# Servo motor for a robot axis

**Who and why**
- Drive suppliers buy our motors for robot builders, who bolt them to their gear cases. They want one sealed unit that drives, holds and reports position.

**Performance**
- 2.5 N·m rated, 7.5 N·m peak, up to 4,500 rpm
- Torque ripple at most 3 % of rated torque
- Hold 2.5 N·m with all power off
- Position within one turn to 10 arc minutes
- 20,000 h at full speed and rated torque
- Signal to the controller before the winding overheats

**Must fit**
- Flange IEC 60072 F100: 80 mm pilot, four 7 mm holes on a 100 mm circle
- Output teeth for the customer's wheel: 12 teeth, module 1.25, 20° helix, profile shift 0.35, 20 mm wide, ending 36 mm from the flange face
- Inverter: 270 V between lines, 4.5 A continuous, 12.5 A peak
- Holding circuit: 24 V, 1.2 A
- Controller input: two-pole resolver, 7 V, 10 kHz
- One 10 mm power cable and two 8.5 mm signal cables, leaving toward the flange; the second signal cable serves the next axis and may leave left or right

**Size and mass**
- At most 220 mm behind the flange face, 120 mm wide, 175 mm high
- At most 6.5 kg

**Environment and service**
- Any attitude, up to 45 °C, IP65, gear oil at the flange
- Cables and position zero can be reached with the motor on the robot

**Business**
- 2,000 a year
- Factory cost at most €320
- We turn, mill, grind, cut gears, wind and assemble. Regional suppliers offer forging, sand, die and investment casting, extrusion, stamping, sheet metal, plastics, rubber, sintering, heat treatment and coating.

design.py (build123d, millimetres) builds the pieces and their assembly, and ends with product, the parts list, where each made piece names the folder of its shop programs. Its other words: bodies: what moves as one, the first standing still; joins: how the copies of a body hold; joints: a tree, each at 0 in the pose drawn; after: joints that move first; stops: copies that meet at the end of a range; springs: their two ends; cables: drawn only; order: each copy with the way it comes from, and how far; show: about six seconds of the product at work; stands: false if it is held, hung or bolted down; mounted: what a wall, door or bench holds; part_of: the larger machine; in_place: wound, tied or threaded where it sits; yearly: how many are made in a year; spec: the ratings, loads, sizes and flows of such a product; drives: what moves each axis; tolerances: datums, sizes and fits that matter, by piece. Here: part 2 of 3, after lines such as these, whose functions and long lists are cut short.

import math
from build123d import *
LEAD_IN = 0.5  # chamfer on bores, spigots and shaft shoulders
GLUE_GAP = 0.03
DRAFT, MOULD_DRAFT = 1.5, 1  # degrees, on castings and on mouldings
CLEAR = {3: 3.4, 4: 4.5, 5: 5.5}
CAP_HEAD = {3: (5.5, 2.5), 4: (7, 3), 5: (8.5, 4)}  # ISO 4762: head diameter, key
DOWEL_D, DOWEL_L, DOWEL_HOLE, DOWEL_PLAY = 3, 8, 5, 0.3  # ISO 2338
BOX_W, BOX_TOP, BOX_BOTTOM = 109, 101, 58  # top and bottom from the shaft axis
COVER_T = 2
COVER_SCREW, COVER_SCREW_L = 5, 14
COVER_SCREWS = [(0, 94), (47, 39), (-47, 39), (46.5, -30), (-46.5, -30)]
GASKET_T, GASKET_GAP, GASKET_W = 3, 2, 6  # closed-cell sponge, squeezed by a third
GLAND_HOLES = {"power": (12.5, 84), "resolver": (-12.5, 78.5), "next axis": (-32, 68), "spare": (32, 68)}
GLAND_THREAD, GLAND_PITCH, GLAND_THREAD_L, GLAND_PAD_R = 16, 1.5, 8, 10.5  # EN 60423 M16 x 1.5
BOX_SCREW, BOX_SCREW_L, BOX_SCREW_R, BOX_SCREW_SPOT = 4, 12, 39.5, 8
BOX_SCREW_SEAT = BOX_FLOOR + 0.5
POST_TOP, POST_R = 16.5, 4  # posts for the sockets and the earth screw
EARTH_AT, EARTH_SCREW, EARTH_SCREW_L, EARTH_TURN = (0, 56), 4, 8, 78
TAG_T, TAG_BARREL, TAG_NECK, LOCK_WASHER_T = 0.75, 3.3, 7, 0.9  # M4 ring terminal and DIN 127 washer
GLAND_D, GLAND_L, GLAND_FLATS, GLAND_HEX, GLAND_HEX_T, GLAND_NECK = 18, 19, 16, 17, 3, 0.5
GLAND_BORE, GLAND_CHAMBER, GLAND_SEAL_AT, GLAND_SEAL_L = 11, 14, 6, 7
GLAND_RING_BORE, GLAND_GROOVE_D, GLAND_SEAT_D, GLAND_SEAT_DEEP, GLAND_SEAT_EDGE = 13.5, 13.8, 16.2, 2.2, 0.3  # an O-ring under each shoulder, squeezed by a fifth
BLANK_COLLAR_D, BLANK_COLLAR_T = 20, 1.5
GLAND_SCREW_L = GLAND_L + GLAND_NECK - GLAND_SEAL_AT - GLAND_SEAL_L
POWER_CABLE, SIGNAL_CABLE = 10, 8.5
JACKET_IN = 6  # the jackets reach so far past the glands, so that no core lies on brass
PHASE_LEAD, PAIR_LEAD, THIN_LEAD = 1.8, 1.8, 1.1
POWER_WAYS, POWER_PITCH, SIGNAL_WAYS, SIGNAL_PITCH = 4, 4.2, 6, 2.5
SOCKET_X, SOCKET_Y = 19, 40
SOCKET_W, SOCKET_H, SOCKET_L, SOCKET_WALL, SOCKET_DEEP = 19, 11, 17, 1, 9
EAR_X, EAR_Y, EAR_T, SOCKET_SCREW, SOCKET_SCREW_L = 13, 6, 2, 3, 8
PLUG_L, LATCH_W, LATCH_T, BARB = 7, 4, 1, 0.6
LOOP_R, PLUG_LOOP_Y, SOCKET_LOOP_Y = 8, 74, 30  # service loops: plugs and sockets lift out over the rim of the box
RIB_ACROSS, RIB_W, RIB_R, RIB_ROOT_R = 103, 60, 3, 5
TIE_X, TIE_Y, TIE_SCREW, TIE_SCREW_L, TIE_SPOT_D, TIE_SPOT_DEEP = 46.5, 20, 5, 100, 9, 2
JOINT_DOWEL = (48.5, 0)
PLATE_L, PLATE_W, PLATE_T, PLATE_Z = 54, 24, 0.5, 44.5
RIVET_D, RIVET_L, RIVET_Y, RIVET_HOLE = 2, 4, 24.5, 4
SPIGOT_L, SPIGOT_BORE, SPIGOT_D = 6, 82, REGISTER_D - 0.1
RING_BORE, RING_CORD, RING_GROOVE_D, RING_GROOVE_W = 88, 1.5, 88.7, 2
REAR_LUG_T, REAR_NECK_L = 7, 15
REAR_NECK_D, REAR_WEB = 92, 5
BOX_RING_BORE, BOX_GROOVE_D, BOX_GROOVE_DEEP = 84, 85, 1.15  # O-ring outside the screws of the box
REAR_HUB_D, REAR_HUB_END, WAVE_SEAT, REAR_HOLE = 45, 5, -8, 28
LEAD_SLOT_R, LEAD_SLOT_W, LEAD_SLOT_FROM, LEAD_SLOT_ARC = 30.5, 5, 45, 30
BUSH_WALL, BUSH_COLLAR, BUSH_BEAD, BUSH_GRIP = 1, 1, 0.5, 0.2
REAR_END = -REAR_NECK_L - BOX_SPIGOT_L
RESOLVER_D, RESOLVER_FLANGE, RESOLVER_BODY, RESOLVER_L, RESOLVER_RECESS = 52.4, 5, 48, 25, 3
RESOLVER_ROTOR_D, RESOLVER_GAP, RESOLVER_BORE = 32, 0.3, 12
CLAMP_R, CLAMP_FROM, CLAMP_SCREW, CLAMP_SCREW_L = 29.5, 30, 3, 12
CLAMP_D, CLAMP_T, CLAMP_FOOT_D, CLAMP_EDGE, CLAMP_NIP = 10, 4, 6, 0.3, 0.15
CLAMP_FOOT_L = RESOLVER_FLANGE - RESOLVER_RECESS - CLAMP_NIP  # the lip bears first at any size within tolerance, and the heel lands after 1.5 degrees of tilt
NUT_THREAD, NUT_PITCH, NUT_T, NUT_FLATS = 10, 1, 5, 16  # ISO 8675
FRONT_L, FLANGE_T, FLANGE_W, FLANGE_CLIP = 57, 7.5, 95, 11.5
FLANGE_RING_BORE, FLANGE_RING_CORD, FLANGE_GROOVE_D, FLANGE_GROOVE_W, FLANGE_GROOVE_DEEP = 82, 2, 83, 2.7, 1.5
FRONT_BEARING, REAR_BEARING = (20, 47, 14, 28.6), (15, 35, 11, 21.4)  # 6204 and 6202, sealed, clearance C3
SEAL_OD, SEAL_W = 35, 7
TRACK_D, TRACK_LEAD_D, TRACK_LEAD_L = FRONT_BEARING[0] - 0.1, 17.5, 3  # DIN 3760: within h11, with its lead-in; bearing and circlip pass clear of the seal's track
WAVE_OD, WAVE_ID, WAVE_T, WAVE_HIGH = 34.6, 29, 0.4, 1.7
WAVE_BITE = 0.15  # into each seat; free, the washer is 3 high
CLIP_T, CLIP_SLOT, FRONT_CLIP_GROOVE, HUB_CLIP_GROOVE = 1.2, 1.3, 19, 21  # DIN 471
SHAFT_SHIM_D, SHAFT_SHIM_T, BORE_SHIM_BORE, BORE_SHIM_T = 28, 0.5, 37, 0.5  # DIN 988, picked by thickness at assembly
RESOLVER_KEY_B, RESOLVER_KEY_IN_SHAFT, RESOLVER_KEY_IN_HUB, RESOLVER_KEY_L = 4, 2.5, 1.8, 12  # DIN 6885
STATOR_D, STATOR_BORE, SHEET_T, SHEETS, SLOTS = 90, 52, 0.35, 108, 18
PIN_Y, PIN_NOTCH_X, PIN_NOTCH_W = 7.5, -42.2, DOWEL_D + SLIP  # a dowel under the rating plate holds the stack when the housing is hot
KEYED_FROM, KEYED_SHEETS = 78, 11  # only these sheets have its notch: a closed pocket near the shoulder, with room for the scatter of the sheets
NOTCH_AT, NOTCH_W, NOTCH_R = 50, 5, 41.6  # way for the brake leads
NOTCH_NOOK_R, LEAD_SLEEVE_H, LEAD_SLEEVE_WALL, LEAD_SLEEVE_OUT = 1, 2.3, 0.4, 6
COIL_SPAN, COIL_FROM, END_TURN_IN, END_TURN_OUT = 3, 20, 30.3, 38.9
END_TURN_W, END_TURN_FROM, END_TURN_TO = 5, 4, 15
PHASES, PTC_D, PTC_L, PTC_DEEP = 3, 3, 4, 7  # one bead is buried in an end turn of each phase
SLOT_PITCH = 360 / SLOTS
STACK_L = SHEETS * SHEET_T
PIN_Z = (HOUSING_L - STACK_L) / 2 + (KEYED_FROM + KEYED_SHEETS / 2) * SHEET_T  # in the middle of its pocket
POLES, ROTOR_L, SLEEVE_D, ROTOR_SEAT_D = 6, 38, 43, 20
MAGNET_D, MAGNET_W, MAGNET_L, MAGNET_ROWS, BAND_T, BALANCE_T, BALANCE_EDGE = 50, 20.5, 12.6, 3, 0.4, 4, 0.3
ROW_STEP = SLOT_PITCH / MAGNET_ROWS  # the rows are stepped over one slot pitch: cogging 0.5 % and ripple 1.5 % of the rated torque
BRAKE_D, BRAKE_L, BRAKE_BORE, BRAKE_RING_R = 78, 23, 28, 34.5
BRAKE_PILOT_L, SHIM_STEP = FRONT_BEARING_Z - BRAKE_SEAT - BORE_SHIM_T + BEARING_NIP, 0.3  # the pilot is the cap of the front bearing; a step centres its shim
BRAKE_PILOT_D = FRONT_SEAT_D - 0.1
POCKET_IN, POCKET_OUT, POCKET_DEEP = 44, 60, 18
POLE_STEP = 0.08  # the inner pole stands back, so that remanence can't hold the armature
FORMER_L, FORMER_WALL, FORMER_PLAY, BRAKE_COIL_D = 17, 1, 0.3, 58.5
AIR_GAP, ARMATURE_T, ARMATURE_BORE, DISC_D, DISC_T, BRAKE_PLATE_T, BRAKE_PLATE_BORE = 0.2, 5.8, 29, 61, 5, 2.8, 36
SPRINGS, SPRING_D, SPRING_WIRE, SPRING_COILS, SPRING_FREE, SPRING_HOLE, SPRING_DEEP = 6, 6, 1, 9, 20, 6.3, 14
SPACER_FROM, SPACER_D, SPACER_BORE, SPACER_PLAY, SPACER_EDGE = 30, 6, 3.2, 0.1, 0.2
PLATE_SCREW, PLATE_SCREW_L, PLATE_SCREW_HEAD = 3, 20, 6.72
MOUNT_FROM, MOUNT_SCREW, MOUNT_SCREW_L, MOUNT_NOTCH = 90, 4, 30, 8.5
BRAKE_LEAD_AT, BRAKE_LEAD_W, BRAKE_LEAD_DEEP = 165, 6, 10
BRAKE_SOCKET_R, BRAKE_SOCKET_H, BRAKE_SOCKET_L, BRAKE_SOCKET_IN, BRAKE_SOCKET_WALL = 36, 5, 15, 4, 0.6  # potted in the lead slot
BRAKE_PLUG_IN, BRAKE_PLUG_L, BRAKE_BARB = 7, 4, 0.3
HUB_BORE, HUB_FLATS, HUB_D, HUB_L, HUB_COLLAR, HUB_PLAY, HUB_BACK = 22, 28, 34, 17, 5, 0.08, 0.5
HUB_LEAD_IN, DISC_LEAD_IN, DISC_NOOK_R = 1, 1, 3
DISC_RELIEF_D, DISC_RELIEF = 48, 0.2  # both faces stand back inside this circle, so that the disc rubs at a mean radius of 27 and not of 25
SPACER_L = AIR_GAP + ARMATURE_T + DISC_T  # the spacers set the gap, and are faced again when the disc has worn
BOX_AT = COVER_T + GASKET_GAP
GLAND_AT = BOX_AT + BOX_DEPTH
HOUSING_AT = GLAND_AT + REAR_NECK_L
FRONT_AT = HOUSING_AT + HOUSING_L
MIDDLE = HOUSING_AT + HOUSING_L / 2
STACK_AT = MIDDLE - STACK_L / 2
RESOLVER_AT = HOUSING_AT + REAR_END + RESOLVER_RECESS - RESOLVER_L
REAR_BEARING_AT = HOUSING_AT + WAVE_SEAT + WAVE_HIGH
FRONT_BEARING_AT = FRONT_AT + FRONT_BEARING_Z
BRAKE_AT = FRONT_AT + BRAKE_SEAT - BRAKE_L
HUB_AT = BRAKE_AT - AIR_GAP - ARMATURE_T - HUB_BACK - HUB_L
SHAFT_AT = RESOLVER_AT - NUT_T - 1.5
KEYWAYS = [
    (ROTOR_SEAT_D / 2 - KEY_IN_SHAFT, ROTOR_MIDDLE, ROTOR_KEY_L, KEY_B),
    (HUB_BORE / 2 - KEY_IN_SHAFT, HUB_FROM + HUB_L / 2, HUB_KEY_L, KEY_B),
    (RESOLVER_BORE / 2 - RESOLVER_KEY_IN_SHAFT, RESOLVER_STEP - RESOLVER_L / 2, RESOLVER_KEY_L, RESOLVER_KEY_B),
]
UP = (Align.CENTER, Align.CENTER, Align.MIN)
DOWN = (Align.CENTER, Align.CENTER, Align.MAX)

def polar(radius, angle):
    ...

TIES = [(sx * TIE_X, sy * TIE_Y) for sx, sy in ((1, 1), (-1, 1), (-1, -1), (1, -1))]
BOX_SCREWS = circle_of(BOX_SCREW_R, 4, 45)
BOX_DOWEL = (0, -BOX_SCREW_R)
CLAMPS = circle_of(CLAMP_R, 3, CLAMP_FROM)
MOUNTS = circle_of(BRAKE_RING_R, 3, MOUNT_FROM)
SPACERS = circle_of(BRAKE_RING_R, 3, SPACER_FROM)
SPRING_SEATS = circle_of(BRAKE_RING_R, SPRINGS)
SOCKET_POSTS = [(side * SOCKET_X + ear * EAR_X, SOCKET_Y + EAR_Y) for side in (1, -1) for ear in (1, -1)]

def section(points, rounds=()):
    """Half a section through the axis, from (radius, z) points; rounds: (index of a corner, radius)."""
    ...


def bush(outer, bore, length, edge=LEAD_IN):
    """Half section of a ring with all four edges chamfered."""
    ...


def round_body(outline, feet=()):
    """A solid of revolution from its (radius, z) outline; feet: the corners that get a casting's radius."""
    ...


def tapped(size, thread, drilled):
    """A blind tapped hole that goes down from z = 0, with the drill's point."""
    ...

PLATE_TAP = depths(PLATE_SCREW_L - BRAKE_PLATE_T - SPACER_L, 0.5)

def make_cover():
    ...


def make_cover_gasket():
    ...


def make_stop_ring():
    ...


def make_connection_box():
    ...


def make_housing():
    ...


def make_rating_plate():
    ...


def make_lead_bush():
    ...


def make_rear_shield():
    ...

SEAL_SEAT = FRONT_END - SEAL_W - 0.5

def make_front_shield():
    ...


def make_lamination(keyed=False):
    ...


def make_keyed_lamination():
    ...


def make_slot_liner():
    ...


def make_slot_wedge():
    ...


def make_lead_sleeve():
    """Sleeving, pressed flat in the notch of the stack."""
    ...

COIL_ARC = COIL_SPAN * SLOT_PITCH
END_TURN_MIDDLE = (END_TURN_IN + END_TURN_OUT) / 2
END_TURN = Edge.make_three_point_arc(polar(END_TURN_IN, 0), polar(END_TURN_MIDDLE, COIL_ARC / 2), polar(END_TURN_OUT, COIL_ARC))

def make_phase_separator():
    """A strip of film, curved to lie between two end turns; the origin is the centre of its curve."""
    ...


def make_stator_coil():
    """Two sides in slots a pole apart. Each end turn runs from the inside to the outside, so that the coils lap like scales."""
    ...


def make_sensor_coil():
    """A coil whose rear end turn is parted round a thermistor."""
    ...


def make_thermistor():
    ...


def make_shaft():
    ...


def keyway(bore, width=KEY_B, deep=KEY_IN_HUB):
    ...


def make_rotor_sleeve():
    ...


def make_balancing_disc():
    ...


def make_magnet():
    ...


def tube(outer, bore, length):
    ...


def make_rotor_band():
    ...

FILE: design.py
# ---------------------------------------------------------------- brake
def make_magnet_body():
    r, bore, pilot, end = BRAKE_D / 2, BRAKE_BORE / 2, BRAKE_PILOT_D / 2, BRAKE_L + BRAKE_PILOT_L
    pole, step, tip = (POCKET_IN + POCKET_OUT) / 4, BORE_SHIM_BORE / 2 - 0.1, end + SHIM_STEP
    with BuildPart() as body:
        revolve(section([(bore + LEAD_IN, POLE_STEP), (pole, POLE_STEP), (pole, 0), (r - LEAD_IN, 0), (r, LEAD_IN), (r, BRAKE_L - LEAD_IN), (r - LEAD_IN, BRAKE_L), (pilot, BRAKE_L), (pilot, end - LEAD_IN),
                         (pilot - LEAD_IN, end), (step, end), (step - SHIM_STEP, tip), (bore + 2 * LEAD_IN, tip), (bore, tip - 2 * LEAD_IN), (bore, POLE_STEP + LEAD_IN)]), Axis.Z)
        add(tube(POCKET_OUT, POCKET_IN, POCKET_DEEP), mode=Mode.SUBTRACT)
        with BuildSketch():
            with PolarLocations(BRAKE_RING_R, 1, BRAKE_LEAD_AT):
                Rectangle(12, BRAKE_LEAD_W)
        extrude(amount=BRAKE_LEAD_DEEP, mode=Mode.SUBTRACT)
        with Locations(*SPRING_SEATS):
            Cylinder(SPRING_HOLE / 2, SPRING_DEEP, align=UP, mode=Mode.SUBTRACT)
        with Locations(*MOUNTS):
            Hole(CLEAR[MOUNT_SCREW] / 2)
        with Locations(*SPACERS):
            add(tapped(PLATE_SCREW, *PLATE_TAP), rotation=(180, 0, 0), mode=Mode.SUBTRACT)
    return body.part


def former_outline():
    """Half section of the coil former: a barrel and two cheeks, with draft in the bore and between the cheeks."""
    slope = math.tan(math.radians(MOULD_DRAFT))
    bore, rim = (POCKET_IN + FORMER_PLAY) / 2, (POCKET_OUT - FORMER_PLAY) / 2
    barrel = bore + FORMER_WALL + 0.1
    thin = FORMER_WALL - (rim - barrel) * slope
    return [(bore, 0), (rim, 0), (rim, thin), (barrel, FORMER_WALL), (barrel, FORMER_L - FORMER_WALL), (rim, FORMER_L - thin), (rim, FORMER_L), (bore + FORMER_L * slope, FORMER_L)]


def make_coil_former():
    with BuildPart() as former:
        revolve(section(former_outline(), [(3, 0.5), (4, 0.5)]), Axis.Z)
    return former.part


def make_brake_coil():
    barrel, length = former_outline()[3][0], FORMER_L - 2 * FORMER_WALL
    with BuildPart() as coil:
        revolve(section([(barrel, 0), (BRAKE_COIL_D / 2, 0), (BRAKE_COIL_D / 2, length), (barrel, length)], [(k, 0.6) for k in range(4)]), Axis.Z)
    return coil.part


def brake_ring(bore):
    """A flat ring with round-bottomed notches (angle, width) in its rim, on the circle of the screws."""
    with BuildSketch() as ring:
        Circle(BRAKE_D / 2)
        Circle(bore / 2, mode=Mode.SUBTRACT)
        for angle, width in BRAKE_NOTCHES:
            with PolarLocations(BRAKE_RING_R + 5, 1, angle):
                SlotCenterToCenter(10, width, mode=Mode.SUBTRACT)
    return ring.sketch


BRAKE_NOTCHES = [(BRAKE_LEAD_AT, BRAKE_LEAD_W + 1), *[(MOUNT_FROM + 120 * k, MOUNT_NOTCH) for k in range(3)]]


def make_armature():
    with BuildPart() as armature:
        extrude(brake_ring(ARMATURE_BORE), ARMATURE_T)
        with Locations(*SPACERS):
            Hole((SPACER_D + SPACER_PLAY) / 2)
    return armature.part


def make_brake_plate():
    with BuildPart() as plate:
        extrude(brake_ring(BRAKE_PLATE_BORE), BRAKE_PLATE_T)
        with Locations(*SPACERS), Locations(Rot(180, 0, 0)):
            CounterSinkHole(CLEAR[PLATE_SCREW] / 2, PLATE_SCREW_HEAD / 2, counter_sink_angle=90)
    return plate.part


def make_brake_spacer():
    with BuildPart() as spacer:
        revolve(bush(SPACER_D, SPACER_BORE, SPACER_L, SPACER_EDGE), Axis.Z)
    return spacer.part


def make_brake_spring():
    return tube(SPRING_D, SPRING_D - 2 * SPRING_WIRE, SPRING_DEEP + AIR_GAP)


def disc_square(inset=0):
    """The square hole of the friction disc, with a corner on +x."""
    with BuildSketch() as square:
        RectangleRounded(HUB_FLATS + HUB_PLAY - 2 * inset, HUB_FLATS + HUB_PLAY - 2 * inset, DISC_NOOK_R - inset, rotation=45)
    return square.sketch


def disc_blank(stock=0):
    with BuildPart() as blank:
        Cone(DISC_D / 2, DISC_D / 2 - (DISC_T + stock) * math.tan(math.radians(MOULD_DRAFT)), DISC_T + stock, align=UP)
    return blank.part


def make_friction_disc():
    with BuildPart() as disc:
        add(disc_blank())
        extrude(disc_square(), DISC_T, mode=Mode.SUBTRACT)
        chamfer(disc.faces().sort_by(Axis.Z)[0].inner_wires()[0].edges(), DISC_LEAD_IN)
        Cylinder(DISC_RELIEF_D / 2, DISC_RELIEF, align=UP, mode=Mode.SUBTRACT)
        with Locations((0, 0, DISC_T)):
            Cylinder(DISC_RELIEF_D / 2, DISC_RELIEF, align=DOWN, mode=Mode.SUBTRACT)
    return disc.part


def make_brake_hub():
    """A square with clipped corners, one of them on +x, in front of a collar."""
    with BuildPart() as hub:
        revolve(bush(HUB_D, HUB_BORE, HUB_L), Axis.Z)
        r, flat = HUB_D / 2, HUB_FLATS / 2
        revolve(section([(r, HUB_L - HUB_LEAD_IN), (r, HUB_L), (r - HUB_LEAD_IN, HUB_L)]), Axis.Z, mode=Mode.SUBTRACT)
        for angle in range(45, 360, 90):
            with BuildSketch(Plane.XZ.rotated((0, 0, angle))):
                Polygon((flat, HUB_COLLAR), (r, HUB_COLLAR), (r, HUB_L), (flat - HUB_LEAD_IN, HUB_L), (flat, HUB_L - HUB_LEAD_IN), align=None)
            extrude(amount=flat, both=True, mode=Mode.SUBTRACT)
        extrude(keyway(HUB_BORE), HUB_L, mode=Mode.SUBTRACT)
    return hub.part


def brake_plug_nose(play=0):
    """The section of the brake plug's nose, keyed by a clipped corner."""
    with BuildSketch() as nose:
        Rectangle(BRAKE_SOCKET_H - 2 * BRAKE_SOCKET_WALL - play, BRAKE_LEAD_W - 2 * BRAKE_SOCKET_WALL - play)
        chamfer(nose.vertices().group_by(Axis.X)[0].sort_by(Axis.Y)[0], 1)
    return nose.sketch


def make_brake_socket():
    """z = 0 at its mouth; a window in its outer wall takes the barb of the plug."""
    with BuildPart() as case:
        Box(BRAKE_SOCKET_H, BRAKE_LEAD_W - 2 * GLUE_GAP, BRAKE_SOCKET_L, align=UP)
        extrude(brake_plug_nose(), BRAKE_PLUG_IN, mode=Mode.SUBTRACT)
        with Locations((BRAKE_SOCKET_H / 2, 0, BRAKE_PLUG_IN / 2)):
            Box(4 * BRAKE_SOCKET_WALL, 2.4, 2.2, align=UP, mode=Mode.SUBTRACT)
    return case.part


def make_brake_plug():
    top, catch = BRAKE_SOCKET_H / 2 - BRAKE_SOCKET_WALL, BRAKE_PLUG_IN / 2 + 0.05
    with BuildPart() as case:
        Box(BRAKE_SOCKET_H, BRAKE_LEAD_W - 2 * GLUE_GAP, BRAKE_PLUG_L, align=DOWN)
        extrude(brake_plug_nose(0.1), BRAKE_PLUG_IN)
        with BuildSketch(Plane.XZ):
            Polygon((top - 0.1, catch), (top, catch), (top + BRAKE_BARB, catch + BRAKE_BARB), (top - 0.1, catch + 2), align=None)
        extrude(amount=1, both=True)
    return case.part


# ---------------------------------------------------------------- resolver
def make_resolver_stator():
    bore, step = RESOLVER_ROTOR_D / 2 + RESOLVER_GAP, RESOLVER_L - RESOLVER_FLANGE
    with BuildPart() as stator:
        revolve(section([(bore + 2, 0), (RESOLVER_BODY / 2, 0), (RESOLVER_BODY / 2, step), (RESOLVER_D / 2, step), (RESOLVER_D / 2, RESOLVER_L - LEAD_IN), (RESOLVER_D / 2 - LEAD_IN, RESOLVER_L),
                         (bore + 2, RESOLVER_L), (bore, RESOLVER_L - 3), (bore, 3)]), Axis.Z)
    return stator.part


def make_resolver_rotor():
    r, hub, bore = RESOLVER_ROTOR_D / 2, RESOLVER_BORE / 2 + 3.5, RESOLVER_BORE / 2
    with BuildPart() as rotor:
        revolve(section([(bore, 0), (hub, 0), (hub, 2), (r - 1, 2), (r, 3), (r, RESOLVER_L - 3), (r - 1, RESOLVER_L - 2), (hub, RESOLVER_L - 2), (hub, RESOLVER_L), (bore, RESOLVER_L)]), Axis.Z)
        extrude(keyway(RESOLVER_BORE, RESOLVER_KEY_B, RESOLVER_KEY_IN_HUB), RESOLVER_L, mode=Mode.SUBTRACT)
    return rotor.part


def make_resolver_clamp():
    """z = 0 under the screw head."""
    r, foot, bore, end = CLAMP_D / 2, CLAMP_FOOT_D / 2, CLEAR[CLAMP_SCREW] / 2, CLAMP_T + CLAMP_FOOT_L
    with BuildPart() as clamp:
        revolve(section([(bore, 0), (r - CLAMP_EDGE, 0), (r, CLAMP_EDGE), (r, CLAMP_T), (foot, CLAMP_T), (foot, end - CLAMP_EDGE), (foot - CLAMP_EDGE, end), (bore, end)]), Axis.Z)
    return clamp.part


# ---------------------------------------------------------------- glands and connectors
GLAND_STUB = [(GLAND_THREAD / 2, -GLAND_THREAD_L), (GLAND_THREAD / 2, -RING_GROOVE_W), (GLAND_GROOVE_D / 2, -RING_GROOVE_W), (GLAND_GROOVE_D / 2, 0)]  # thread, and the O-ring's groove


def make_gland_body():
    with BuildPart() as body:
        revolve(section([(GLAND_BORE / 2, -GLAND_THREAD_L), *GLAND_STUB, (GLAND_D / 2, 0), (GLAND_D / 2, GLAND_L - 0.3), (GLAND_D / 2 - 0.3, GLAND_L),
                         (GLAND_CHAMBER / 2, GLAND_L), (GLAND_CHAMBER / 2, GLAND_SEAL_AT), (GLAND_BORE / 2, GLAND_SEAL_AT)]), Axis.Z)
        with PolarLocations(GLAND_FLATS / 2, 2), Locations((0, 0, 4)):
            Box(2, GLAND_D, 6, align=(Align.MIN, Align.CENTER, Align.MIN), mode=Mode.SUBTRACT)
    return body.part


def hexagon(flats, thick):
    """A hexagon from z = 0 up, its corners chamfered on both sides."""
    corner = flats / math.sqrt(3)
    edge = (corner - flats / 2) * math.tan(math.radians(30))
    with BuildPart() as nut:
        with BuildSketch():
            RegularPolygon(corner, 6)
        extrude(amount=thick)
        revolve(section([(0, 0), (flats / 2 - 0.1, 0), (corner + 0.1, edge + 0.1), (corner + 0.1, thick - edge - 0.1), (flats / 2 - 0.1, thick), (0, thick)]), Axis.Z, mode=Mode.INTERSECT)
    return nut.part


def make_gland_screw():
    """z = 0 under the hexagon."""
    with BuildPart() as screw:
        add(hexagon(GLAND_HEX, GLAND_HEX_T))
        Cylinder(GLAND_CHAMBER / 2, GLAND_SCREW_L, align=DOWN)
        Hole(GLAND_BORE / 2)
    return screw.part


def make_power_gland_insert():
    return tube(GLAND_CHAMBER, POWER_CABLE, GLAND_SEAL_L)


def make_signal_gland_insert():
    return tube(GLAND_CHAMBER, SIGNAL_CABLE, GLAND_SEAL_L)


def make_blanking_plug():
    with BuildPart() as plug:
        add(round_body([*GLAND_STUB, (BLANK_COLLAR_D / 2, 0), (BLANK_COLLAR_D / 2, BLANK_COLLAR_T)]))
        with Locations((0, 0, BLANK_COLLAR_T)):
            add(hexagon(GLAND_HEX, GLAND_HEX_T))
    return plug.part


def way_place(ways, pitch, k, row):
    """Where way k of a row lies across a connector, and above the posts."""
    return (k - (ways - 1) / 2) * pitch, -SOCKET_H / 2 + (row - 0.5) * POWER_PITCH


FROM_BACK = (Align.CENTER, Align.MIN, Align.CENTER)


def socket(ways, pitch, key):
    """A socket with two screw ears, a key in its mouth and a catch on top."""
    with BuildPart() as case:
        with Locations((0, 0, -SOCKET_H / 2)):
            Box(SOCKET_W, SOCKET_L, SOCKET_H, align=FROM_BACK)
        with BuildSketch():
            with Locations((0, EAR_Y)):
                SlotCenterToCenter(2 * EAR_X, 7)
                with GridLocations(2 * EAR_X, 0, 2, 1):
                    Circle(CLEAR[SOCKET_SCREW] / 2, mode=Mode.SUBTRACT)
        extrude(amount=-EAR_T)
        with Locations((0, SOCKET_L - SOCKET_DEEP, -SOCKET_H / 2)):
            Box(SOCKET_W - 2 * SOCKET_WALL, SOCKET_DEEP, SOCKET_H - 2 * SOCKET_WALL, align=FROM_BACK, mode=Mode.SUBTRACT)
        with Locations((key, SOCKET_L - SOCKET_DEEP, -SOCKET_WALL)):
            Box(1.5, SOCKET_DEEP, 1.6, align=FROM_BACK)
        with BuildSketch(Plane.YZ):
            Polygon((SOCKET_L - 6, -SOCKET_H), (SOCKET_L - 6, -SOCKET_H - BARB), (SOCKET_L - 4, -SOCKET_H), align=None)
        extrude(amount=LATCH_W / 2, both=True)
        with Locations(*[(x, 0, z) for k in range(ways) for row in (0, 1) for x, z in [way_place(ways, pitch, k, row)]]):
            Box(pitch - 0.6, 1, 3, align=FROM_BACK, mode=Mode.SUBTRACT)
    return case.part


def plug(ways, pitch, key):
    """The plug as it sits in its socket, with its keyway and latch."""
    top, back = -SOCKET_H, SOCKET_L + PLUG_L
    with BuildPart() as case:
        with Locations((0, SOCKET_L - SOCKET_DEEP, -SOCKET_H / 2)):
            Box(SOCKET_W - 2 * SOCKET_WALL - 0.1, SOCKET_DEEP, SOCKET_H - 2 * SOCKET_WALL - 0.1, align=FROM_BACK)
        with Locations((key, SOCKET_L - SOCKET_DEEP, -SOCKET_WALL)):
            Box(1.7, SOCKET_DEEP, 1.8, align=FROM_BACK, mode=Mode.SUBTRACT)
        with Locations((0, SOCKET_L, -SOCKET_H / 2)):
            Box(SOCKET_W, PLUG_L, SOCKET_H, align=FROM_BACK)
        with BuildSketch(Plane.YZ):
            under, hook = top - BARB - 0.1, SOCKET_L - 6.05
            Polygon((back - 3, top), (back - 1, top), (back - 1, under - LATCH_T), (hook - 2, under - LATCH_T), (hook - 2, under), (hook - 0.6, top - 0.05), (hook, top - 0.05), (hook, under), (back - 3, under), align=None)
        extrude(amount=LATCH_W / 2, both=True)
        with Locations(*[(x, back - 1, z) for k in range(ways) for row in (0, 1) for x, z in [way_place(ways, pitch, k, row)]]):
            Box(pitch - 0.6, 1, 3, align=FROM_BACK, mode=Mode.SUBTRACT)
    return case.part


def make_power_socket():
    return socket(POWER_WAYS, POWER_PITCH, 4)


def make_power_plug():
    return plug(POWER_WAYS, POWER_PITCH, 4)


def make_signal_socket():
    return socket(SIGNAL_WAYS, SIGNAL_PITCH, -4)


def make_signal_plug():
    return plug(SIGNAL_WAYS, SIGNAL_PITCH, -4)


def make_earth_terminal():
    with BuildPart() as terminal:
        with BuildSketch():
            Circle(4)
            with Locations((TAG_NECK / 2 - 0.1, 0)):
                Rectangle(TAG_NECK - 0.2, 0.85 * TAG_BARREL)
            Circle(2.15, mode=Mode.SUBTRACT)
        extrude(amount=TAG_T)
        with BuildSketch(Plane.YZ.offset(TAG_NECK - 0.8)):
            with Locations((0, TAG_BARREL / 2)):
                Circle(TAG_BARREL / 2)
                Circle(TAG_BARREL / 2 - TAG_T, mode=Mode.SUBTRACT)
        extrude(amount=4.8)
    return terminal.part


def make_lock_washer():
    with BuildPart() as washer:
        add(tube(7.6, 4.1, LOCK_WASHER_T))
        Box(4, 0.5, 2 * LOCK_WASHER_T, align=(Align.MIN, Align.CENTER, Align.CENTER), mode=Mode.SUBTRACT)
    return washer.part


# ---------------------------------------------------------------- standard parts
def cap_screw(size, length):
    head, key = CAP_HEAD[size]
    with BuildPart() as screw:
        Cylinder(head / 2, size, align=UP)
        chamfer(screw.edges().group_by(Axis.Z)[-1], 0.1 * size)
        Cylinder(size / 2, length, align=DOWN)
        chamfer(screw.edges().group_by(Axis.Z)[0], 0.12 * size)
        with BuildSketch(Plane.XY.offset(size)):
            RegularPolygon(key / 2, 6, major_radius=False)
        extrude(amount=-0.55 * size, mode=Mode.SUBTRACT)
    return screw.part


def make_cover_screw():
    """ISO 14583 pan head, hexalobular socket T25."""
    with BuildPart() as screw:
        with BuildSketch(Plane.XZ):
            with BuildLine():
                Polyline((0, 3.7), (0, -COVER_SCREW_L), (1.9, -COVER_SCREW_L), (COVER_SCREW / 2, 0.6 - COVER_SCREW_L), (COVER_SCREW / 2, 0), (4.75, 0), (4.75, 1.6))
                ThreePointArc((4.75, 1.6), (4, 2.9), (2.4, 3.7))
                Line((2.4, 3.7), (0, 3.7))
            make_face()
        revolve(axis=Axis.Z)
        with BuildSketch(Plane.XY.offset(3.7)):
            Circle(2.2)
            with PolarLocations(2.5, 6):
                Circle(0.9, mode=Mode.SUBTRACT)
        extrude(amount=-1.9, mode=Mode.SUBTRACT)
    return screw.part


def make_plate_screw():
    sink = (PLATE_SCREW_HEAD - PLATE_SCREW) / 2
    with BuildPart() as screw:
        revolve(section([(0, 0), (PLATE_SCREW_HEAD / 2, 0), (PLATE_SCREW / 2, -sink), (PLATE_SCREW / 2, 0.3 - PLATE_SCREW_L), (PLATE_SCREW / 2 - 0.3, -PLATE_SCREW_L), (0, -PLATE_SCREW_L)]), Axis.Z)
        with BuildSketch():
            RegularPolygon(1, 6, major_radius=False)
        extrude(amount=-1.3, mode=Mode.SUBTRACT)
    return screw.part


def make_resolver_nut():
    with BuildPart() as nut:
        add(hexagon(NUT_FLATS, NUT_T))
        Hole(NUT_THREAD / 2)
    return nut.part


def make_dowel():
    with BuildPart() as dowel:
        Cylinder(DOWEL_D / 2, DOWEL_L, align=UP)
        chamfer(dowel.edges().filter_by(GeomType.CIRCLE), 0.3)
    return dowel.part


def make_drive_rivet():
    with BuildPart() as rivet:
        with BuildSketch(Plane.XZ):
            with BuildLine():
                Polyline((0, 1.3), (0, -RIVET_L), (RIVET_D / 2 - 0.2, -RIVET_L), (RIVET_D / 2, 0.6 - RIVET_L), (RIVET_D / 2, 0), (1.8, 0))
                RadiusArc((1.8, 0), (0, 1.3), -1.9)
            make_face()
        revolve(axis=Axis.Z)
    return rivet.part


def balls(bearing, play=0):
    """Half section of the row of balls."""
    bore, outside, width, _ = bearing
    with BuildSketch(Plane.XZ) as row:
        with Locations(((bore + outside) / 4, width / 2)):
            Circle(0.15 * (outside - bore) + play)
    return row.sketch


def inner_ring(bearing):
    with BuildPart() as ring:
        revolve(bush(bearing[3], bearing[0], bearing[2], 0.3), Axis.Z)
        revolve(balls(bearing, 0.01), Axis.Z, mode=Mode.SUBTRACT)
    return ring.part


def outer_ring(bearing):
    """With the balls and both seals, which stand back from the faces."""
    bore, outside, width, inner = bearing
    r, land, lip = outside / 2, outside / 2 - 0.16 * (outside - bore), inner / 2 + 0.05
    with BuildPart() as ring:
        revolve(section([(lip, 0.3), (land, 0.3), (land, 0), (r - 0.5, 0), (r, 0.5), (r, width - 0.5), (r - 0.5, width), (land, width), (land, width - 0.3), (lip, width - 0.3)]), Axis.Z)
        revolve(balls(bearing), Axis.Z)
    return ring.part


def o_ring(bore, cord):
    with BuildPart() as ring:
        Torus((bore + cord) / 2, cord / 2)
    return ring.part


def make_shaft_seal():
    """With its lips as they lie on the track."""
    r, h, w = TRACK_D / 2, (SEAL_OD - TRACK_D) / 2, SEAL_W
    case = [(0.93, 0), (1, 0.1), (1, 0.9), (0.93, 1), (0.76, 1), (0.72, 0.95), (0.72, 0.28)]
    lips = [(0.3, 0.28), (0.25, 0.42), (0.3, 0.56), (0.3, 0.76), (0.36, 0.8), (0.36, 0.88), (0.3, 0.95), (0.23, 0.95), (0, 0.72), (0.205, 0.28), (0.21, 0.18), (0, 0.1), (0, 0.04), (0.22, 0.02), (0.22, 0)]
    with BuildPart() as seal:
        revolve(section([(r + a * h, b * w) for a, b in case] + [(r + a * w, b * w) for a, b in lips]), Axis.Z)
    return seal.part


def make_wave_washer():
    wave, turns = (WAVE_HIGH - WAVE_T) / 2 + WAVE_BITE, range(0, 360, 10)
    rims = [Edge.make_spline([(*polar(d / 2, a), wave + wave * math.cos(math.radians(3 * a))) for a in turns], periodic=True) for d in (WAVE_ID, WAVE_OD)]
    with BuildPart() as washer:
        extrude(Face.make_surface_from_curves(*rims), amount=WAVE_T, dir=(0, 0, 1))
    return washer.part


def shaft_circlip(groove, width, lug):
    inner, gap, across = groove / 2, 3.6, 3.8
    with BuildPart() as ring:
        with BuildSketch() as flat:
            with Locations((0, 0.2 * width)):
                Circle(inner + 0.8 * width)
            with Locations((-across, -0.6 * inner), (across, -0.6 * inner)):
                Rectangle(4, inner + lug, align=(Align.CENTER, Align.MAX))
            Circle(inner + lug, mode=Mode.INTERSECT)
            Circle(inner, mode=Mode.SUBTRACT)
            Rectangle(gap, inner + 2 * lug, align=(Align.CENTER, Align.MAX), mode=Mode.SUBTRACT)
            fillet(flat.vertices(), 0.15 * width)
            down = math.sqrt((inner + lug - 2) ** 2 - across**2)
            with Locations((-across, -down), (across, -down)):
                Circle(1, mode=Mode.SUBTRACT)
        extrude(amount=CLIP_T)
    return ring.part


def make_bore_shim():
    return tube(FRONT_BEARING[1] - 0.2, BORE_SHIM_BORE, BORE_SHIM_T)


def make_shaft_shim():
    return tube(SHAFT_SHIM_D, FRONT_BEARING[0] + 0.1, SHAFT_SHIM_T)


def parallel_key(length, width):
    with BuildPart() as key:
        with BuildSketch():
            SlotOverall(length, width)
        extrude(amount=width)
        chamfer(key.edges().group_by(Axis.Z)[0] + key.edges().group_by(Axis.Z)[-1], 0.3)
    return key.part


# ---------------------------------------------------------------- places
MOTOR = Plane(origin=(0, 0, BOX_BOTTOM), x_dir=(0, 1, 0), z_dir=(1, 0, 0))
BACK = Rot(0, 180, 0)  # a piece whose z points to the cover


def at(station, xy=(0, 0), turn=0):
    return MOTOR.location * Pos(*xy, station) * Rot(Z=turn)


COILS = SLOTS // 2
COIL_TURNS = [COIL_FROM + 2 * SLOT_PITCH * k for k in range(COILS)]
COIL_BACK = STACK_AT - END_TURN_TO
POSTS_AT = BOX_AT + POST_TOP
CLAMP_AT = RESOLVER_AT + RESOLVER_L - RESOLVER_FLANGE - CLAMP_T
DISC_AT = BRAKE_AT - SPACER_L
FORMER_AT = BRAKE_AT + POCKET_DEEP - FORMER_L
ROTOR_AT = MIDDLE - ROTOR_L / 2
MAGNET_PLACES = [(MIDDLE + row * ROTOR_L / MAGNET_ROWS, k * 360 / POLES + row * ROW_STEP) for row in [k - (MAGNET_ROWS - 1) / 2 for k in range(MAGNET_ROWS)] for k in range(POLES)]
BEADS = [(END_TURN_MIDDLE, turn + COIL_ARC / 2) for turn in COIL_TURNS[:PHASES]]
KEYED = range(KEYED_FROM, KEYED_FROM + KEYED_SHEETS)
LEAD_SLEEVE_R = NOTCH_R + LEAD_SLEEVE_H / 2
BRAKE_SOCKET_AT = BRAKE_AT + BRAKE_SOCKET_IN - BRAKE_SOCKET_L
GLANDS = [(GLAND_HOLES[name], turn) for name, turn in (("power", 20), ("resolver", 45), ("next axis", 35))]

if __name__ == "__main__":
    lamination, liner, wedge, coil, magnet = make_lamination(), make_slot_liner(), make_slot_wedge(), make_stator_coil(), make_magnet()
    disc, spring, spacer, clamp, dowel, rivet = make_balancing_disc(), make_brake_spring(), make_brake_spacer(), make_resolver_clamp(), make_dowel(), make_drive_rivet()
    gland, gland_screw, insert, shield_ring = make_gland_body(), make_gland_screw(), make_signal_gland_insert(), o_ring(RING_BORE, RING_CORD)
    tie_screw, box_screw, mount_screw = cap_screw(TIE_SCREW, TIE_SCREW_L), cap_screw(BOX_SCREW, BOX_SCREW_L), cap_screw(MOUNT_SCREW, MOUNT_SCREW_L)
    clamp_screw, socket_screw, cover_screw, plate_screw = cap_screw(CLAMP_SCREW, CLAMP_SCREW_L), cap_screw(SOCKET_SCREW, SOCKET_SCREW_L), make_cover_screw(), make_plate_screw()
    stop_ring, separator, start = make_stop_ring(), make_phase_separator(), END_TURN @ 0 - END_TURN.arc_center
    behind_coil = Pos(END_TURN.arc_center) * Rot(Z=math.degrees(math.atan2(start.Y, start.X)))
    keyed_lamination, sensor_coil, bead, gland_ring = make_keyed_lamination(), make_sensor_coil(), make_thermistor(), o_ring(GLAND_RING_BORE, RING_CORD)
    on_rib, on_shaft = Rot(0, -90, 0), Rot(0, 90, 0)
    rotor_key, hub_key, resolver_key = [parallel_key(length, width) for _, _, length, width in KEYWAYS]
    in_keyway = [at(SHAFT_AT + middle, (floor, 0)) * on_shaft for floor, middle, _, _ in KEYWAYS]
    assembly = Compound(children=[
        at(FRONT_AT) * make_front_shield(),  # Front shield-1
        at(HOUSING_AT) * make_housing(),  # Housing-1
        at(HOUSING_AT) * make_rear_shield(),  # Rear shield-1
        at(BOX_AT) * make_connection_box(),  # Connection box-1
        at(0) * make_cover(),  # Cover-1
        at(BOX_AT - (GASKET_GAP + GASKET_T) / 2) * make_cover_gasket(),  # Cover gasket-1
        *[at(COVER_T, xy) * stop_ring for xy in COVER_SCREWS],  # Stop ring
        at(GLAND_AT + BOX_GROOVE_DEEP / 2) * o_ring(BOX_RING_BORE, RING_CORD),  # Box O-ring-1
        at(HOUSING_AT + REAR_END) * make_lead_bush(),  # Lead bush-1
        *[at(0, xy) * BACK * cover_screw for xy in COVER_SCREWS],  # Cover screw
        *[at(HOUSING_AT - REAR_LUG_T + TIE_SPOT_DEEP, xy) * BACK * tie_screw for xy in TIES],  # Tie screw
        *[at(BOX_AT + BOX_SCREW_SEAT, xy) * BACK * box_screw for xy in BOX_SCREWS],  # Box screw
        at(FRONT_AT - DOWEL_L / 2, JOINT_DOWEL) * dowel,  # Dowel-1
        at(HOUSING_AT - DOWEL_L / 2, JOINT_DOWEL) * dowel,  # Dowel-2
        at(HOUSING_AT - REAR_NECK_L - DOWEL_L / 2, BOX_DOWEL) * dowel,  # Dowel-3
        at(HOUSING_AT + PIN_Z, (PIN_NOTCH_X, PIN_Y)) * on_rib * dowel,  # Dowel-4
        *[at(z) * shield_ring for z in (FRONT_AT - SPIGOT_L / 2, HOUSING_AT + SPIGOT_L / 2)],  # Shield O-ring
        at(FRONT_AT + FRONT_L - FLANGE_GROOVE_DEEP + FLANGE_RING_CORD / 2) * o_ring(FLANGE_RING_BORE, FLANGE_RING_CORD),  # Flange O-ring-1
        at(HOUSING_AT + PLATE_Z, (-RIB_ACROSS / 2, 0)) * on_rib * make_rating_plate(),  # Rating plate-1
        *[at(HOUSING_AT + PLATE_Z, (-RIB_ACROSS / 2 - PLATE_T, side * RIVET_Y)) * on_rib * rivet for side in (1, -1)],  # Drive rivet
        *[at(STACK_AT + k * SHEET_T) * lamination for k in range(SHEETS) if k not in KEYED],  # Lamination
        *[at(STACK_AT + k * SHEET_T) * keyed_lamination for k in KEYED],  # Keyed lamination
        *[at(MIDDLE, turn=k * SLOT_PITCH) * liner for k in range(SLOTS)],  # Slot liner
        *[at(MIDDLE, turn=k * SLOT_PITCH) * wedge for k in range(SLOTS)],  # Slot wedge
        at(MIDDLE, polar(LEAD_SLEEVE_R, NOTCH_AT), NOTCH_AT) * make_lead_sleeve(),  # Lead sleeve-1
        *[at(MIDDLE, turn=turn) * sensor_coil for turn in COIL_TURNS[:PHASES]],  # Sensor coil
        *[at(MIDDLE, turn=turn) * coil for turn in COIL_TURNS[PHASES:]],  # Stator coil
        *[at(z, turn=turn) * behind_coil * separator for z in (COIL_BACK, STACK_AT + STACK_L + END_TURN_FROM) for turn in COIL_TURNS],  # Phase separator
        *[at(COIL_BACK + PTC_DEEP, polar(*place)) * bead for place in BEADS],  # Thermistor
        at(SHAFT_AT) * make_shaft(),  # Shaft-1
        in_keyway[0] * rotor_key,  # Rotor key-1
        at(ROTOR_AT) * make_rotor_sleeve(),  # Rotor sleeve-1
        *[at(z) * disc for z in (ROTOR_AT + ROTOR_L, ROTOR_AT - BALANCE_T)],  # Balancing disc
        *[at(z, turn=turn) * magnet for z, turn in MAGNET_PLACES],  # Magnet
        at(ROTOR_AT - BALANCE_T / 2) * make_rotor_band(),  # Rotor band-1
        at(FRONT_BEARING_AT) * outer_ring(FRONT_BEARING),  # Front bearing outer ring-1
        at(FRONT_BEARING_AT) * inner_ring(FRONT_BEARING),  # Front bearing inner ring-1
        at(REAR_BEARING_AT) * outer_ring(REAR_BEARING),  # Rear bearing outer ring-1
        at(REAR_BEARING_AT) * inner_ring(REAR_BEARING),  # Rear bearing inner ring-1
        at(FRONT_BEARING_AT - BORE_SHIM_T) * make_bore_shim(),  # Bore shim-1
        at(FRONT_BEARING_AT + FRONT_BEARING[2]) * make_shaft_shim(),  # Shaft shim-1
        at(FRONT_BEARING_AT + FRONT_BEARING[2] + SHAFT_SHIM_T) * shaft_circlip(FRONT_CLIP_GROOVE, 2.6, 4),  # Bearing circlip-1
        at(HOUSING_AT + WAVE_SEAT - WAVE_BITE) * make_wave_washer(),  # Wave washer-1
        at(FRONT_AT + SEAL_SEAT) * make_shaft_seal(),  # Shaft seal-1
        at(BRAKE_AT) * make_magnet_body(),  # Magnet body-1
        at(FORMER_AT) * make_coil_former(),  # Coil former-1
        at(FORMER_AT + FORMER_WALL) * make_brake_coil(),  # Brake coil-1
        at(BRAKE_SOCKET_AT, polar(BRAKE_SOCKET_R, BRAKE_LEAD_AT), BRAKE_LEAD_AT) * make_brake_socket(),  # Brake socket-1
        at(BRAKE_SOCKET_AT, polar(BRAKE_SOCKET_R, BRAKE_LEAD_AT), BRAKE_LEAD_AT) * make_brake_plug(),  # Brake plug-1
        *[at(BRAKE_AT - AIR_GAP, xy) * spring for xy in SPRING_SEATS],  # Brake spring
        at(DISC_AT + DISC_T) * make_armature(),  # Armature-1
        at(DISC_AT) * make_friction_disc(),  # Friction disc-1
        at(DISC_AT - BRAKE_PLATE_T) * make_brake_plate(),  # Brake plate-1
        *[at(DISC_AT, xy) * spacer for xy in SPACERS],  # Brake spacer
        *[at(DISC_AT - BRAKE_PLATE_T, xy) * BACK * plate_screw for xy in SPACERS],  # Plate screw
        *[at(BRAKE_AT, xy) * BACK * mount_screw for xy in MOUNTS],  # Brake screw
        at(HUB_AT) * make_brake_hub(),  # Brake hub-1
        in_keyway[1] * hub_key,  # Hub key-1
        at(HUB_AT - CLIP_T) * shaft_circlip(HUB_CLIP_GROOVE, 2.8, 4.2),  # Hub circlip-1
        at(RESOLVER_AT) * make_resolver_stator(),  # Resolver stator-1
        at(RESOLVER_AT) * make_resolver_rotor(),  # Resolver rotor-1
        in_keyway[2] * resolver_key,  # Resolver key-1
        at(RESOLVER_AT - NUT_T) * make_resolver_nut(),  # Resolver nut-1
        *[at(CLAMP_AT, xy) * clamp for xy in CLAMPS],  # Resolver clamp
        *[at(CLAMP_AT, xy) * BACK * clamp_screw for xy in CLAMPS],  # Clamp screw
        *[at(GLAND_AT, xy, turn) * gland for xy, turn in GLANDS],  # Gland body
        *[at(GLAND_AT + GLAND_L + GLAND_NECK, xy, turn) * gland_screw for xy, turn in GLANDS],  # Gland screw
        at(GLAND_AT + GLAND_SEAL_AT, GLANDS[0][0]) * make_power_gland_insert(),  # Power gland insert-1
        *[at(GLAND_AT + GLAND_SEAL_AT, xy) * insert for xy, _ in GLANDS[1:]],  # Signal gland insert
        at(GLAND_AT, GLAND_HOLES["spare"]) * make_blanking_plug(),  # Blanking plug-1
        *[at(GLAND_AT - RING_GROOVE_W / 2, xy) * gland_ring for xy in GLAND_HOLES.values()],  # Gland O-ring
        at(POSTS_AT, (SOCKET_X, SOCKET_Y)) * make_power_socket(),  # Power socket-1
        at(POSTS_AT, (SOCKET_X, SOCKET_Y)) * make_power_plug(),  # Power plug-1
        at(POSTS_AT, (-SOCKET_X, SOCKET_Y)) * make_signal_socket(),  # Signal socket-1
        at(POSTS_AT, (-SOCKET_X, SOCKET_Y)) * make_signal_plug(),  # Signal plug-1
        *[at(POSTS_AT - EAR_T, xy) * BACK * socket_screw for xy in SOCKET_POSTS],  # Socket screw
        at(POSTS_AT, EARTH_AT, EARTH_TURN) * Rot(180, 0, 0) * make_earth_terminal(),  # Earth terminal-1
        at(POSTS_AT - TAG_T, EARTH_AT) * BACK * make_lock_washer(),  # Lock washer-1
        at(POSTS_AT - TAG_T - LOCK_WASHER_T, EARTH_AT) * BACK * cap_screw(EARTH_SCREW, EARTH_SCREW_L),  # Earth screw-1
    ])


# ---------------------------------------------------------------- the product
def spot(station, xy=(0, 0)):
    x, y = tuple(xy)[:2]
    return [station, x, BOX_BOTTOM + y]


def way(along, xy=(0, 0)):
    return list(Vector(along, *xy).normalized())


def cable(d, finish, *stops):
    return {"d": d, "finish": finish, "through": [["frame", *stop] for stop in stops]}


def copies(name, count, first=1):
    return [f"{name}-{k}" for k in range(first, first + count)]


FORWARD, REARWARD, UPWARD, DOWNWARD, LEFTWARD = way(1), way(-1), way(0, (0, 1)), way(0, (0, -1)), way(0, (-1, 0))
SLOT_FRONT, SLOT_BACK = HOUSING_AT - REAR_NECK_L + REAR_WEB, HOUSING_AT + REAR_END
LOOP_AT = BOX_AT + 2.5
JACKET_END = GLAND_AT - GLAND_THREAD_L - JACKET_IN
PLUG_BACK = SOCKET_L + PLUG_L - 1


def contact(side, k, row, depth):
    """A way of the power (side 1) or signal (side -1) connector, so far from the back of the socket."""
    x, z = way_place(*((POWER_WAYS, POWER_PITCH) if side > 0 else (SIGNAL_WAYS, SIGNAL_PITCH)), k, row)
    return spot(POSTS_AT + z, (side * SOCKET_X + x, SOCKET_Y + depth))


def loop(end, y, heading, bulge):
    """Three quarters of a turn of slack, which sinks from under the cover and ends in a connector's way; heading: 1 up, -1 down; bulge: the side on which it lies."""
    station, x, _ = end
    turn = [((1, heading), (bulge, 0)), ((2, 0), (0, -heading)), ((1, -heading), (-bulge, 0)), ((0, 0), (0, heading))]
    stops = [(spot(LOOP_AT + (station - LOOP_AT) * k / 3, (x + bulge * a * LOOP_R, y + b * LOOP_R)), way(0, along)) for k, ((a, b), along) in enumerate(turn)]
    return *stops, (end, way(0, (0, heading)))


def to_socket(angle, k, row):
    """Through the slot in the rear shield, round a loop, and up into the power socket."""
    xy = polar(LEAD_SLOT_R, angle)
    return (spot(SLOT_FRONT + BUSH_COLLAR, xy), REARWARD), (spot(SLOT_BACK - BUSH_COLLAR, xy), REARWARD), *loop(contact(1, k, row, 1), SOCKET_LOOP_Y, 1, 1)


def to_plug(gland, offset, side, k, row, bulge):
    """A core from the end of its jacket, round a loop, and down into a plug."""
    x, y = GLAND_HOLES[gland]
    return (spot(JACKET_END, (x + offset[0], y + offset[1])), REARWARD), *loop(contact(side, k, row, PLUG_BACK), PLUG_LOOP_Y, -1, bulge)


def earth_lead():
    """The longest core, so that it is the last to tear: down between the connectors and back to its terminal."""
    to_tag = way(0, polar(-1, EARTH_TURN))
    return cable(PHASE_LEAD, "green plastic", (spot(JACKET_END, Vector(GLAND_HOLES["power"]) + Vector(-2.5, -3)), REARWARD), (spot(LOOP_AT, (LOOP_R, 64)), DOWNWARD),
                 (spot(LOOP_AT, (LOOP_R, 44)), DOWNWARD), (spot(LOOP_AT, (0, 44 - LOOP_R)), LEFTWARD), (spot(LOOP_AT, (-LOOP_R, 44)), UPWARD), (spot(LOOP_AT + 3, (-11, 76)), UPWARD),
                 (spot(POSTS_AT - 6, (-3, 84)), way(0.4, (1, 0))), *[(spot(POSTS_AT - TAG_BARREL / 2, Vector(EARTH_AT) + Vector(polar(r, EARTH_TURN))), to_tag) for r in (19, 11)])


def coil_start(k):
    return END_TURN_IN, COIL_TURNS[k]


def coil_end(k):
    return END_TURN_OUT, COIL_TURNS[k] + COIL_ARC


def link(start, end, finish="white plastic", deep=0):
    """A sleeved wire that arches over the rear end turns from one coil to another, from so deep inside them."""
    (r0, a0), (r1, a1) = start, end
    arch = [(r0 + (r1 - r0) * f, a0 + (a1 - a0) * f) for f in (0.2, 0.8)]
    crown = [(spot(COIL_BACK - 6, polar(r, a)), way(0, polar(1, a + 90 + math.degrees(math.atan2(r0 - r1, r * math.radians(a1 - a0)))))) for r, a in arch]
    return cable(THIN_LEAD, finish, (spot(COIL_BACK + deep, polar(*start)), REARWARD), *crown, (spot(COIL_BACK + deep, polar(*end)), FORWARD))


def bead_lead(k, side):
    """One of the two leads of a thermistor, where it leaves the bead."""
    return BEADS[k][0], BEADS[k][1] + side


def brake_leads(side, finish, k):
    """From the coil into the brake socket; and from the brake plug a third of a turn round the end turns, as slack, and back through the sleeve in the stack."""
    pin, notch, r, level = BRAKE_LEAD_AT + 2 * side, NOTCH_AT + side, BRAKE_SOCKET_R + 0.7 * side, BRAKE_SOCKET_AT - BRAKE_PLUG_L - 3.5
    slack = [(spot(level, polar(r + out, angle)), outward(angle - 90)) for out, angle in ((0, pin - 7), (1, 125), (4, 90))]
    sleeve = [(spot(MIDDLE + end * (STACK_L / 2 + LEAD_SLEEVE_OUT), polar(LEAD_SLEEVE_R, notch)), REARWARD) for end in (1, -1)]
    return [cable(THIN_LEAD, finish, (spot(BRAKE_AT + BRAKE_LEAD_DEEP - 1, polar(BRAKE_COIL_D / 2, pin)), outward(BRAKE_LEAD_AT)), (spot(BRAKE_AT + BRAKE_SOCKET_IN, polar(BRAKE_SOCKET_R, pin)), REARWARD)),
            cable(THIN_LEAD, finish, (spot(BRAKE_SOCKET_AT - BRAKE_PLUG_L, polar(BRAKE_SOCKET_R, pin)), REARWARD), *slack, (spot(level, polar(LEAD_SLEEVE_R, notch + 13)), outward(notch + 13 - 90)), *sleeve,
                  (spot(COIL_BACK - 1, polar(39.5, notch)), way(-1, polar(-0.4, notch))), *to_socket(54 + 1.5 * side, k, 1))]


def stub(gland, d, *tail):
    xy = GLAND_HOLES[gland]
    return cable(d, ORANGE, (spot(JACKET_END, xy), FORWARD), (spot(GLAND_AT + GLAND_L + GLAND_NECK + GLAND_HEX_T, xy), FORWARD), *tail)


def made(folder, material, finish, **words):
    return {"folder": folder, "material": material, "finish": finish, **words}


def bought(name, material, finish, grams, **words):
    return {"bought": name, "material": material, "finish": finish, "grams": grams, **words}


def thread(male, d, pitch, start, end):
    return {"male": male, "d": d, "pitch": pitch, "from": [0, 0, start], "to": [0, 0, end]}


def put(names, source, travel):
    return {"put": names if isinstance(names, list) else [names], "from": source, "travel": travel}


def thickness(radius, size, band):
    """A ring whose upper face is held to its lower one."""
    return {"datums": [[radius, 0, 0]], "features": [{"at": [radius, 0, size], "place": band}]}


def outward(angle):
    return way(0, polar(1, angle))


ORANGE = "#f2660f paint"
GLAND = "shielded brass cable gland M16 x 1.5 with pressure screw and inserts, IP67"
RESOLVER = "frameless brushless resolver size 21, two poles, 7 V 10 kHz, ratio 0.5, 7 arcmin"
WINDING = "enamelled copper winding wire 0.71 mm, class 200, 64 turns, 3.7 A"
RATED_TORQUE, PEAK_TORQUE, TOP_RPM = 2.5, 7.5, 4500  # 0.78 N m/A cold, 0.72 with the magnets at 105 C
LAMINATIONS = [*copies("Lamination", KEYED_FROM), *copies("Keyed lamination", KEYED_SHEETS), *copies("Lamination", SHEETS - KEYED_FROM - KEYED_SHEETS, KEYED_FROM + 1)]
STATOR_COILS, THERMISTORS = copies("Sensor coil", PHASES) + copies("Stator coil", COILS - PHASES), copies("Thermistor", PHASES)
LINERS, WEDGES = copies("Slot liner", SLOTS), copies("Slot wedge", SLOTS)
MAGNETS, SEPARATORS = copies("Magnet", POLES * MAGNET_ROWS), copies("Phase separator", 2 * COILS)
STOP_RINGS = copies("Stop ring", len(COVER_SCREWS))
THREAD_LOCKED = {
    "Front shield-1": copies("Tie screw", len(TIES)) + copies("Brake screw", len(MOUNTS)),
    "Rear shield-1": copies("Box screw", len(BOX_SCREWS)) + copies("Clamp screw", len(CLAMPS)),
    "Connection box-1": copies("Cover screw", len(COVER_SCREWS)) + copies("Socket screw", len(SOCKET_POSTS)),
    "Magnet body-1": copies("Plate screw", len(SPACERS)),
    "Shaft-1": ["Resolver nut-1"],
}
COIL_SIDES = [(name, round(turn / SLOT_PITCH + side) % SLOTS) for name, turn in zip(STATOR_COILS, COIL_TURNS) for side in (0, COIL_SPAN)]

product = {
    "name": "Robot axis servo motor with brake and resolver",
    "yearly": 2000,
    "part_of": "industrial robot",
    "stands": False,
    "mounted": ["Front shield-1"],
    "pieces": {
        "Front shield": made("front_shield", "aluminium A356", ORANGE),
        "Housing": made("housing", "aluminium 6063-T6", ORANGE),
        "Rear shield": made("rear_shield", "aluminium A356", ORANGE),
        "Connection box": made("connection_box", "aluminium A356", ORANGE),
        "Cover": made("cover", "steel DC01", ORANGE),
        "Cover gasket": made("cover_gasket", "foam", "black rubber"),  # closed-cell nitrile sponge
        "Stop ring": made("stop_ring", "free-cutting steel 11SMnPb30", "zinc steel"),
        "Lead bush": made("lead_bush", "silicone", "#a8432a rubber"),
        "Rating plate": made("rating_plate", "aluminium 5052-H32", "aluminium"),
        "Lamination": made("lamination", "electrical steel M270-35A", "grey steel"),
        "Keyed lamination": made("keyed_lamination", "electrical steel M270-35A", "grey steel"),
        "Slot liner": made("slot_liner", "PET", "#efe9d2 plastic"),  # all three films are DMD: polyester film between two resin-soaked polyester fleeces, class F, 155 C
        "Slot wedge": made("slot_wedge", "PET", "#efe9d2 plastic"),
        "Phase separator": made("phase_separator", "PET", "#efe9d2 plastic"),
        "Shaft": made("shaft", "case-hardening steel 16MnCr5", "bright steel"),
        "Rotor sleeve": made("rotor_sleeve", "free-cutting steel 11SMnPb30", "bright steel"),
        "Balancing disc": made("balancing_disc", "aluminium 6061-T6", "aluminium"),
        "Magnet body": made("magnet_body", "free-cutting steel 11SMnPb30", "zinc steel"),
        "Coil former": made("coil_former", "PBT-GF30 V0", "black plastic"),
        "Brake spring": made("brake_spring", "spring steel", "bright steel"),
        "Armature": made("armature", "mild steel S235", "blackened steel"),
        "Friction disc": made("friction_disc", "bakelite", "#5a4634 plastic"),  # fibre-filled phenolic friction compound, friction 0.3 on dry steel
        "Brake plate": made("brake_plate", "mild steel S235", "blackened steel"),
        "Brake spacer": made("brake_spacer", "free-cutting steel 11SMnPb30", "bright steel"),
        "Brake hub": made("brake_hub", "steel C45", "blackened steel"),
        "Resolver clamp": made("resolver_clamp", "free-cutting steel 11SMnPb30", "zinc steel"),
        "Stator coil": bought(WINDING, "copper", "copper", 42),
        "Sensor coil": bought(WINDING, "copper", "copper", 42),
        "Lead sleeve": bought("silicone-coated glass sleeving 3 mm, class H", "silicone", "#a8432a rubber", 0.3),
        "Brake coil": bought("enamelled copper winding wire 0.315 mm, class 200, 700 turns, 24 V 23 W", "copper", "copper", 80),
        "Rotor band": bought("aramid roving cord in epoxy resin", "aramid", "#c9a227 plastic", 3.5),
        "Magnet": bought("NdFeB arc magnet N38UH, 180 C", "neodymium", "nickel", 7),
        "Thermistor": bought("PTC winding thermistor 140 C, one bead of a DIN 44082 triple", "ceramic", "blue plastic", 0.3),
        "Resolver stator": bought(RESOLVER, "steel", "bright steel", 160),
        "Resolver rotor": bought(RESOLVER, "steel", "grey steel", 90),
        "Front bearing outer ring": {"bought": "BEARING 6204"},
        "Front bearing inner ring": {"bought": "BEARING 6204"},
        "Rear bearing outer ring": {"bought": "BEARING 6202"},
        "Rear bearing inner ring": {"bought": "BEARING 6202"},
        "Shaft seal": bought("rotary shaft seal 20 x 35 x 7, type AS, FKM", "rubber FKM", "#6b3a2a rubber", 10),
        "Wave washer": bought("wave spring washer for bearing 6202, 34.6 x 29 x 0.4, 60 N", "spring steel", "bright steel", 0.878, flexible=True),
        "Bore shim": bought("shim ring 37 x 47 x 0.5, steel, DIN 988", "steel", "bright steel", 2.5),
        "Shaft shim": bought("shim ring 20 x 28 x 0.5, steel, DIN 988", "steel", "bright steel", 1.2),
        "Bearing circlip": bought("shaft circlip DIN 471 20 x 1.2, groove 19 x 1.3", "spring steel", "blackened spring steel", 1.308),
        "Hub circlip": bought("shaft circlip DIN 471 22 x 1.2, groove 21 x 1.3", "spring steel", "blackened spring steel", 1.535),
        "Rotor key": bought("parallel key DIN6885 A 6 x 6 x 28, steel C45", "steel C45", "bright steel", 7.55),
        "Hub key": bought("parallel key DIN6885 A 6 x 6 x 14, steel C45", "steel C45", "bright steel", 3.59),
        "Resolver key": bought("parallel key DIN6885 A 4 x 4 x 12, steel C45", "steel C45", "bright steel", 1.4),
        "Gland O-ring": {"bought": f"ORING {GLAND_RING_BORE}x{RING_CORD}", "material": "rubber FKM"},
        "Shield O-ring": {"bought": f"ORING {RING_BORE}x{RING_CORD}", "material": "rubber FKM"},
        "Box O-ring": {"bought": f"ORING {BOX_RING_BORE}x{RING_CORD}", "material": "rubber FKM"},
        "Flange O-ring": {"bought": f"ORING {FLANGE_RING_BORE}x{FLANGE_RING_CORD}", "material": "rubber FKM"},
        "Dowel": {"bought": f"ISO2338 {DOWEL_D}x{DOWEL_L}"},
        "Drive rivet": bought("grooved pin 2 x 4, round head, steel, ISO 8746", "steel", "bright steel", 0.16),
        "Cover screw": bought(f"hexalobular pan head screw ISO 14583 M{COVER_SCREW}x{COVER_SCREW_L}", "steel", ORANGE, 3.7, threads=[thread(True, COVER_SCREW, 0.8, 0, -COVER_SCREW_L)]),
        "Tie screw": {"bought": f"ISO4762 M{TIE_SCREW}x{TIE_SCREW_L}", "finish": ORANGE},
        "Box screw": {"bought": f"ISO4762 M{BOX_SCREW}x{BOX_SCREW_L}"},
        "Brake screw": {"bought": f"ISO4762 M{MOUNT_SCREW}x{MOUNT_SCREW_L}"},
        "Plate screw": {"bought": f"ISO10642 M{PLATE_SCREW}x{PLATE_SCREW_L}"},
        "Clamp screw": {"bought": f"ISO4762 M{CLAMP_SCREW}x{CLAMP_SCREW_L}"},
        "Socket screw": {"bought": f"ISO4762 M{SOCKET_SCREW}x{SOCKET_SCREW_L}"},
        "Earth screw": {"bought": f"ISO4762 M{EARTH_SCREW}x{EARTH_SCREW_L}"},
        "Resolver nut": {"bought": f"ISO4035 M{NUT_THREAD}x{NUT_PITCH}"},  # with the fine pitch it is ISO 8675, of the same sizes
        "Earth terminal": bought("bare crimp ring terminal M4, 0.5-1.5 mm2", "copper, tinned", "tin", 0.56),
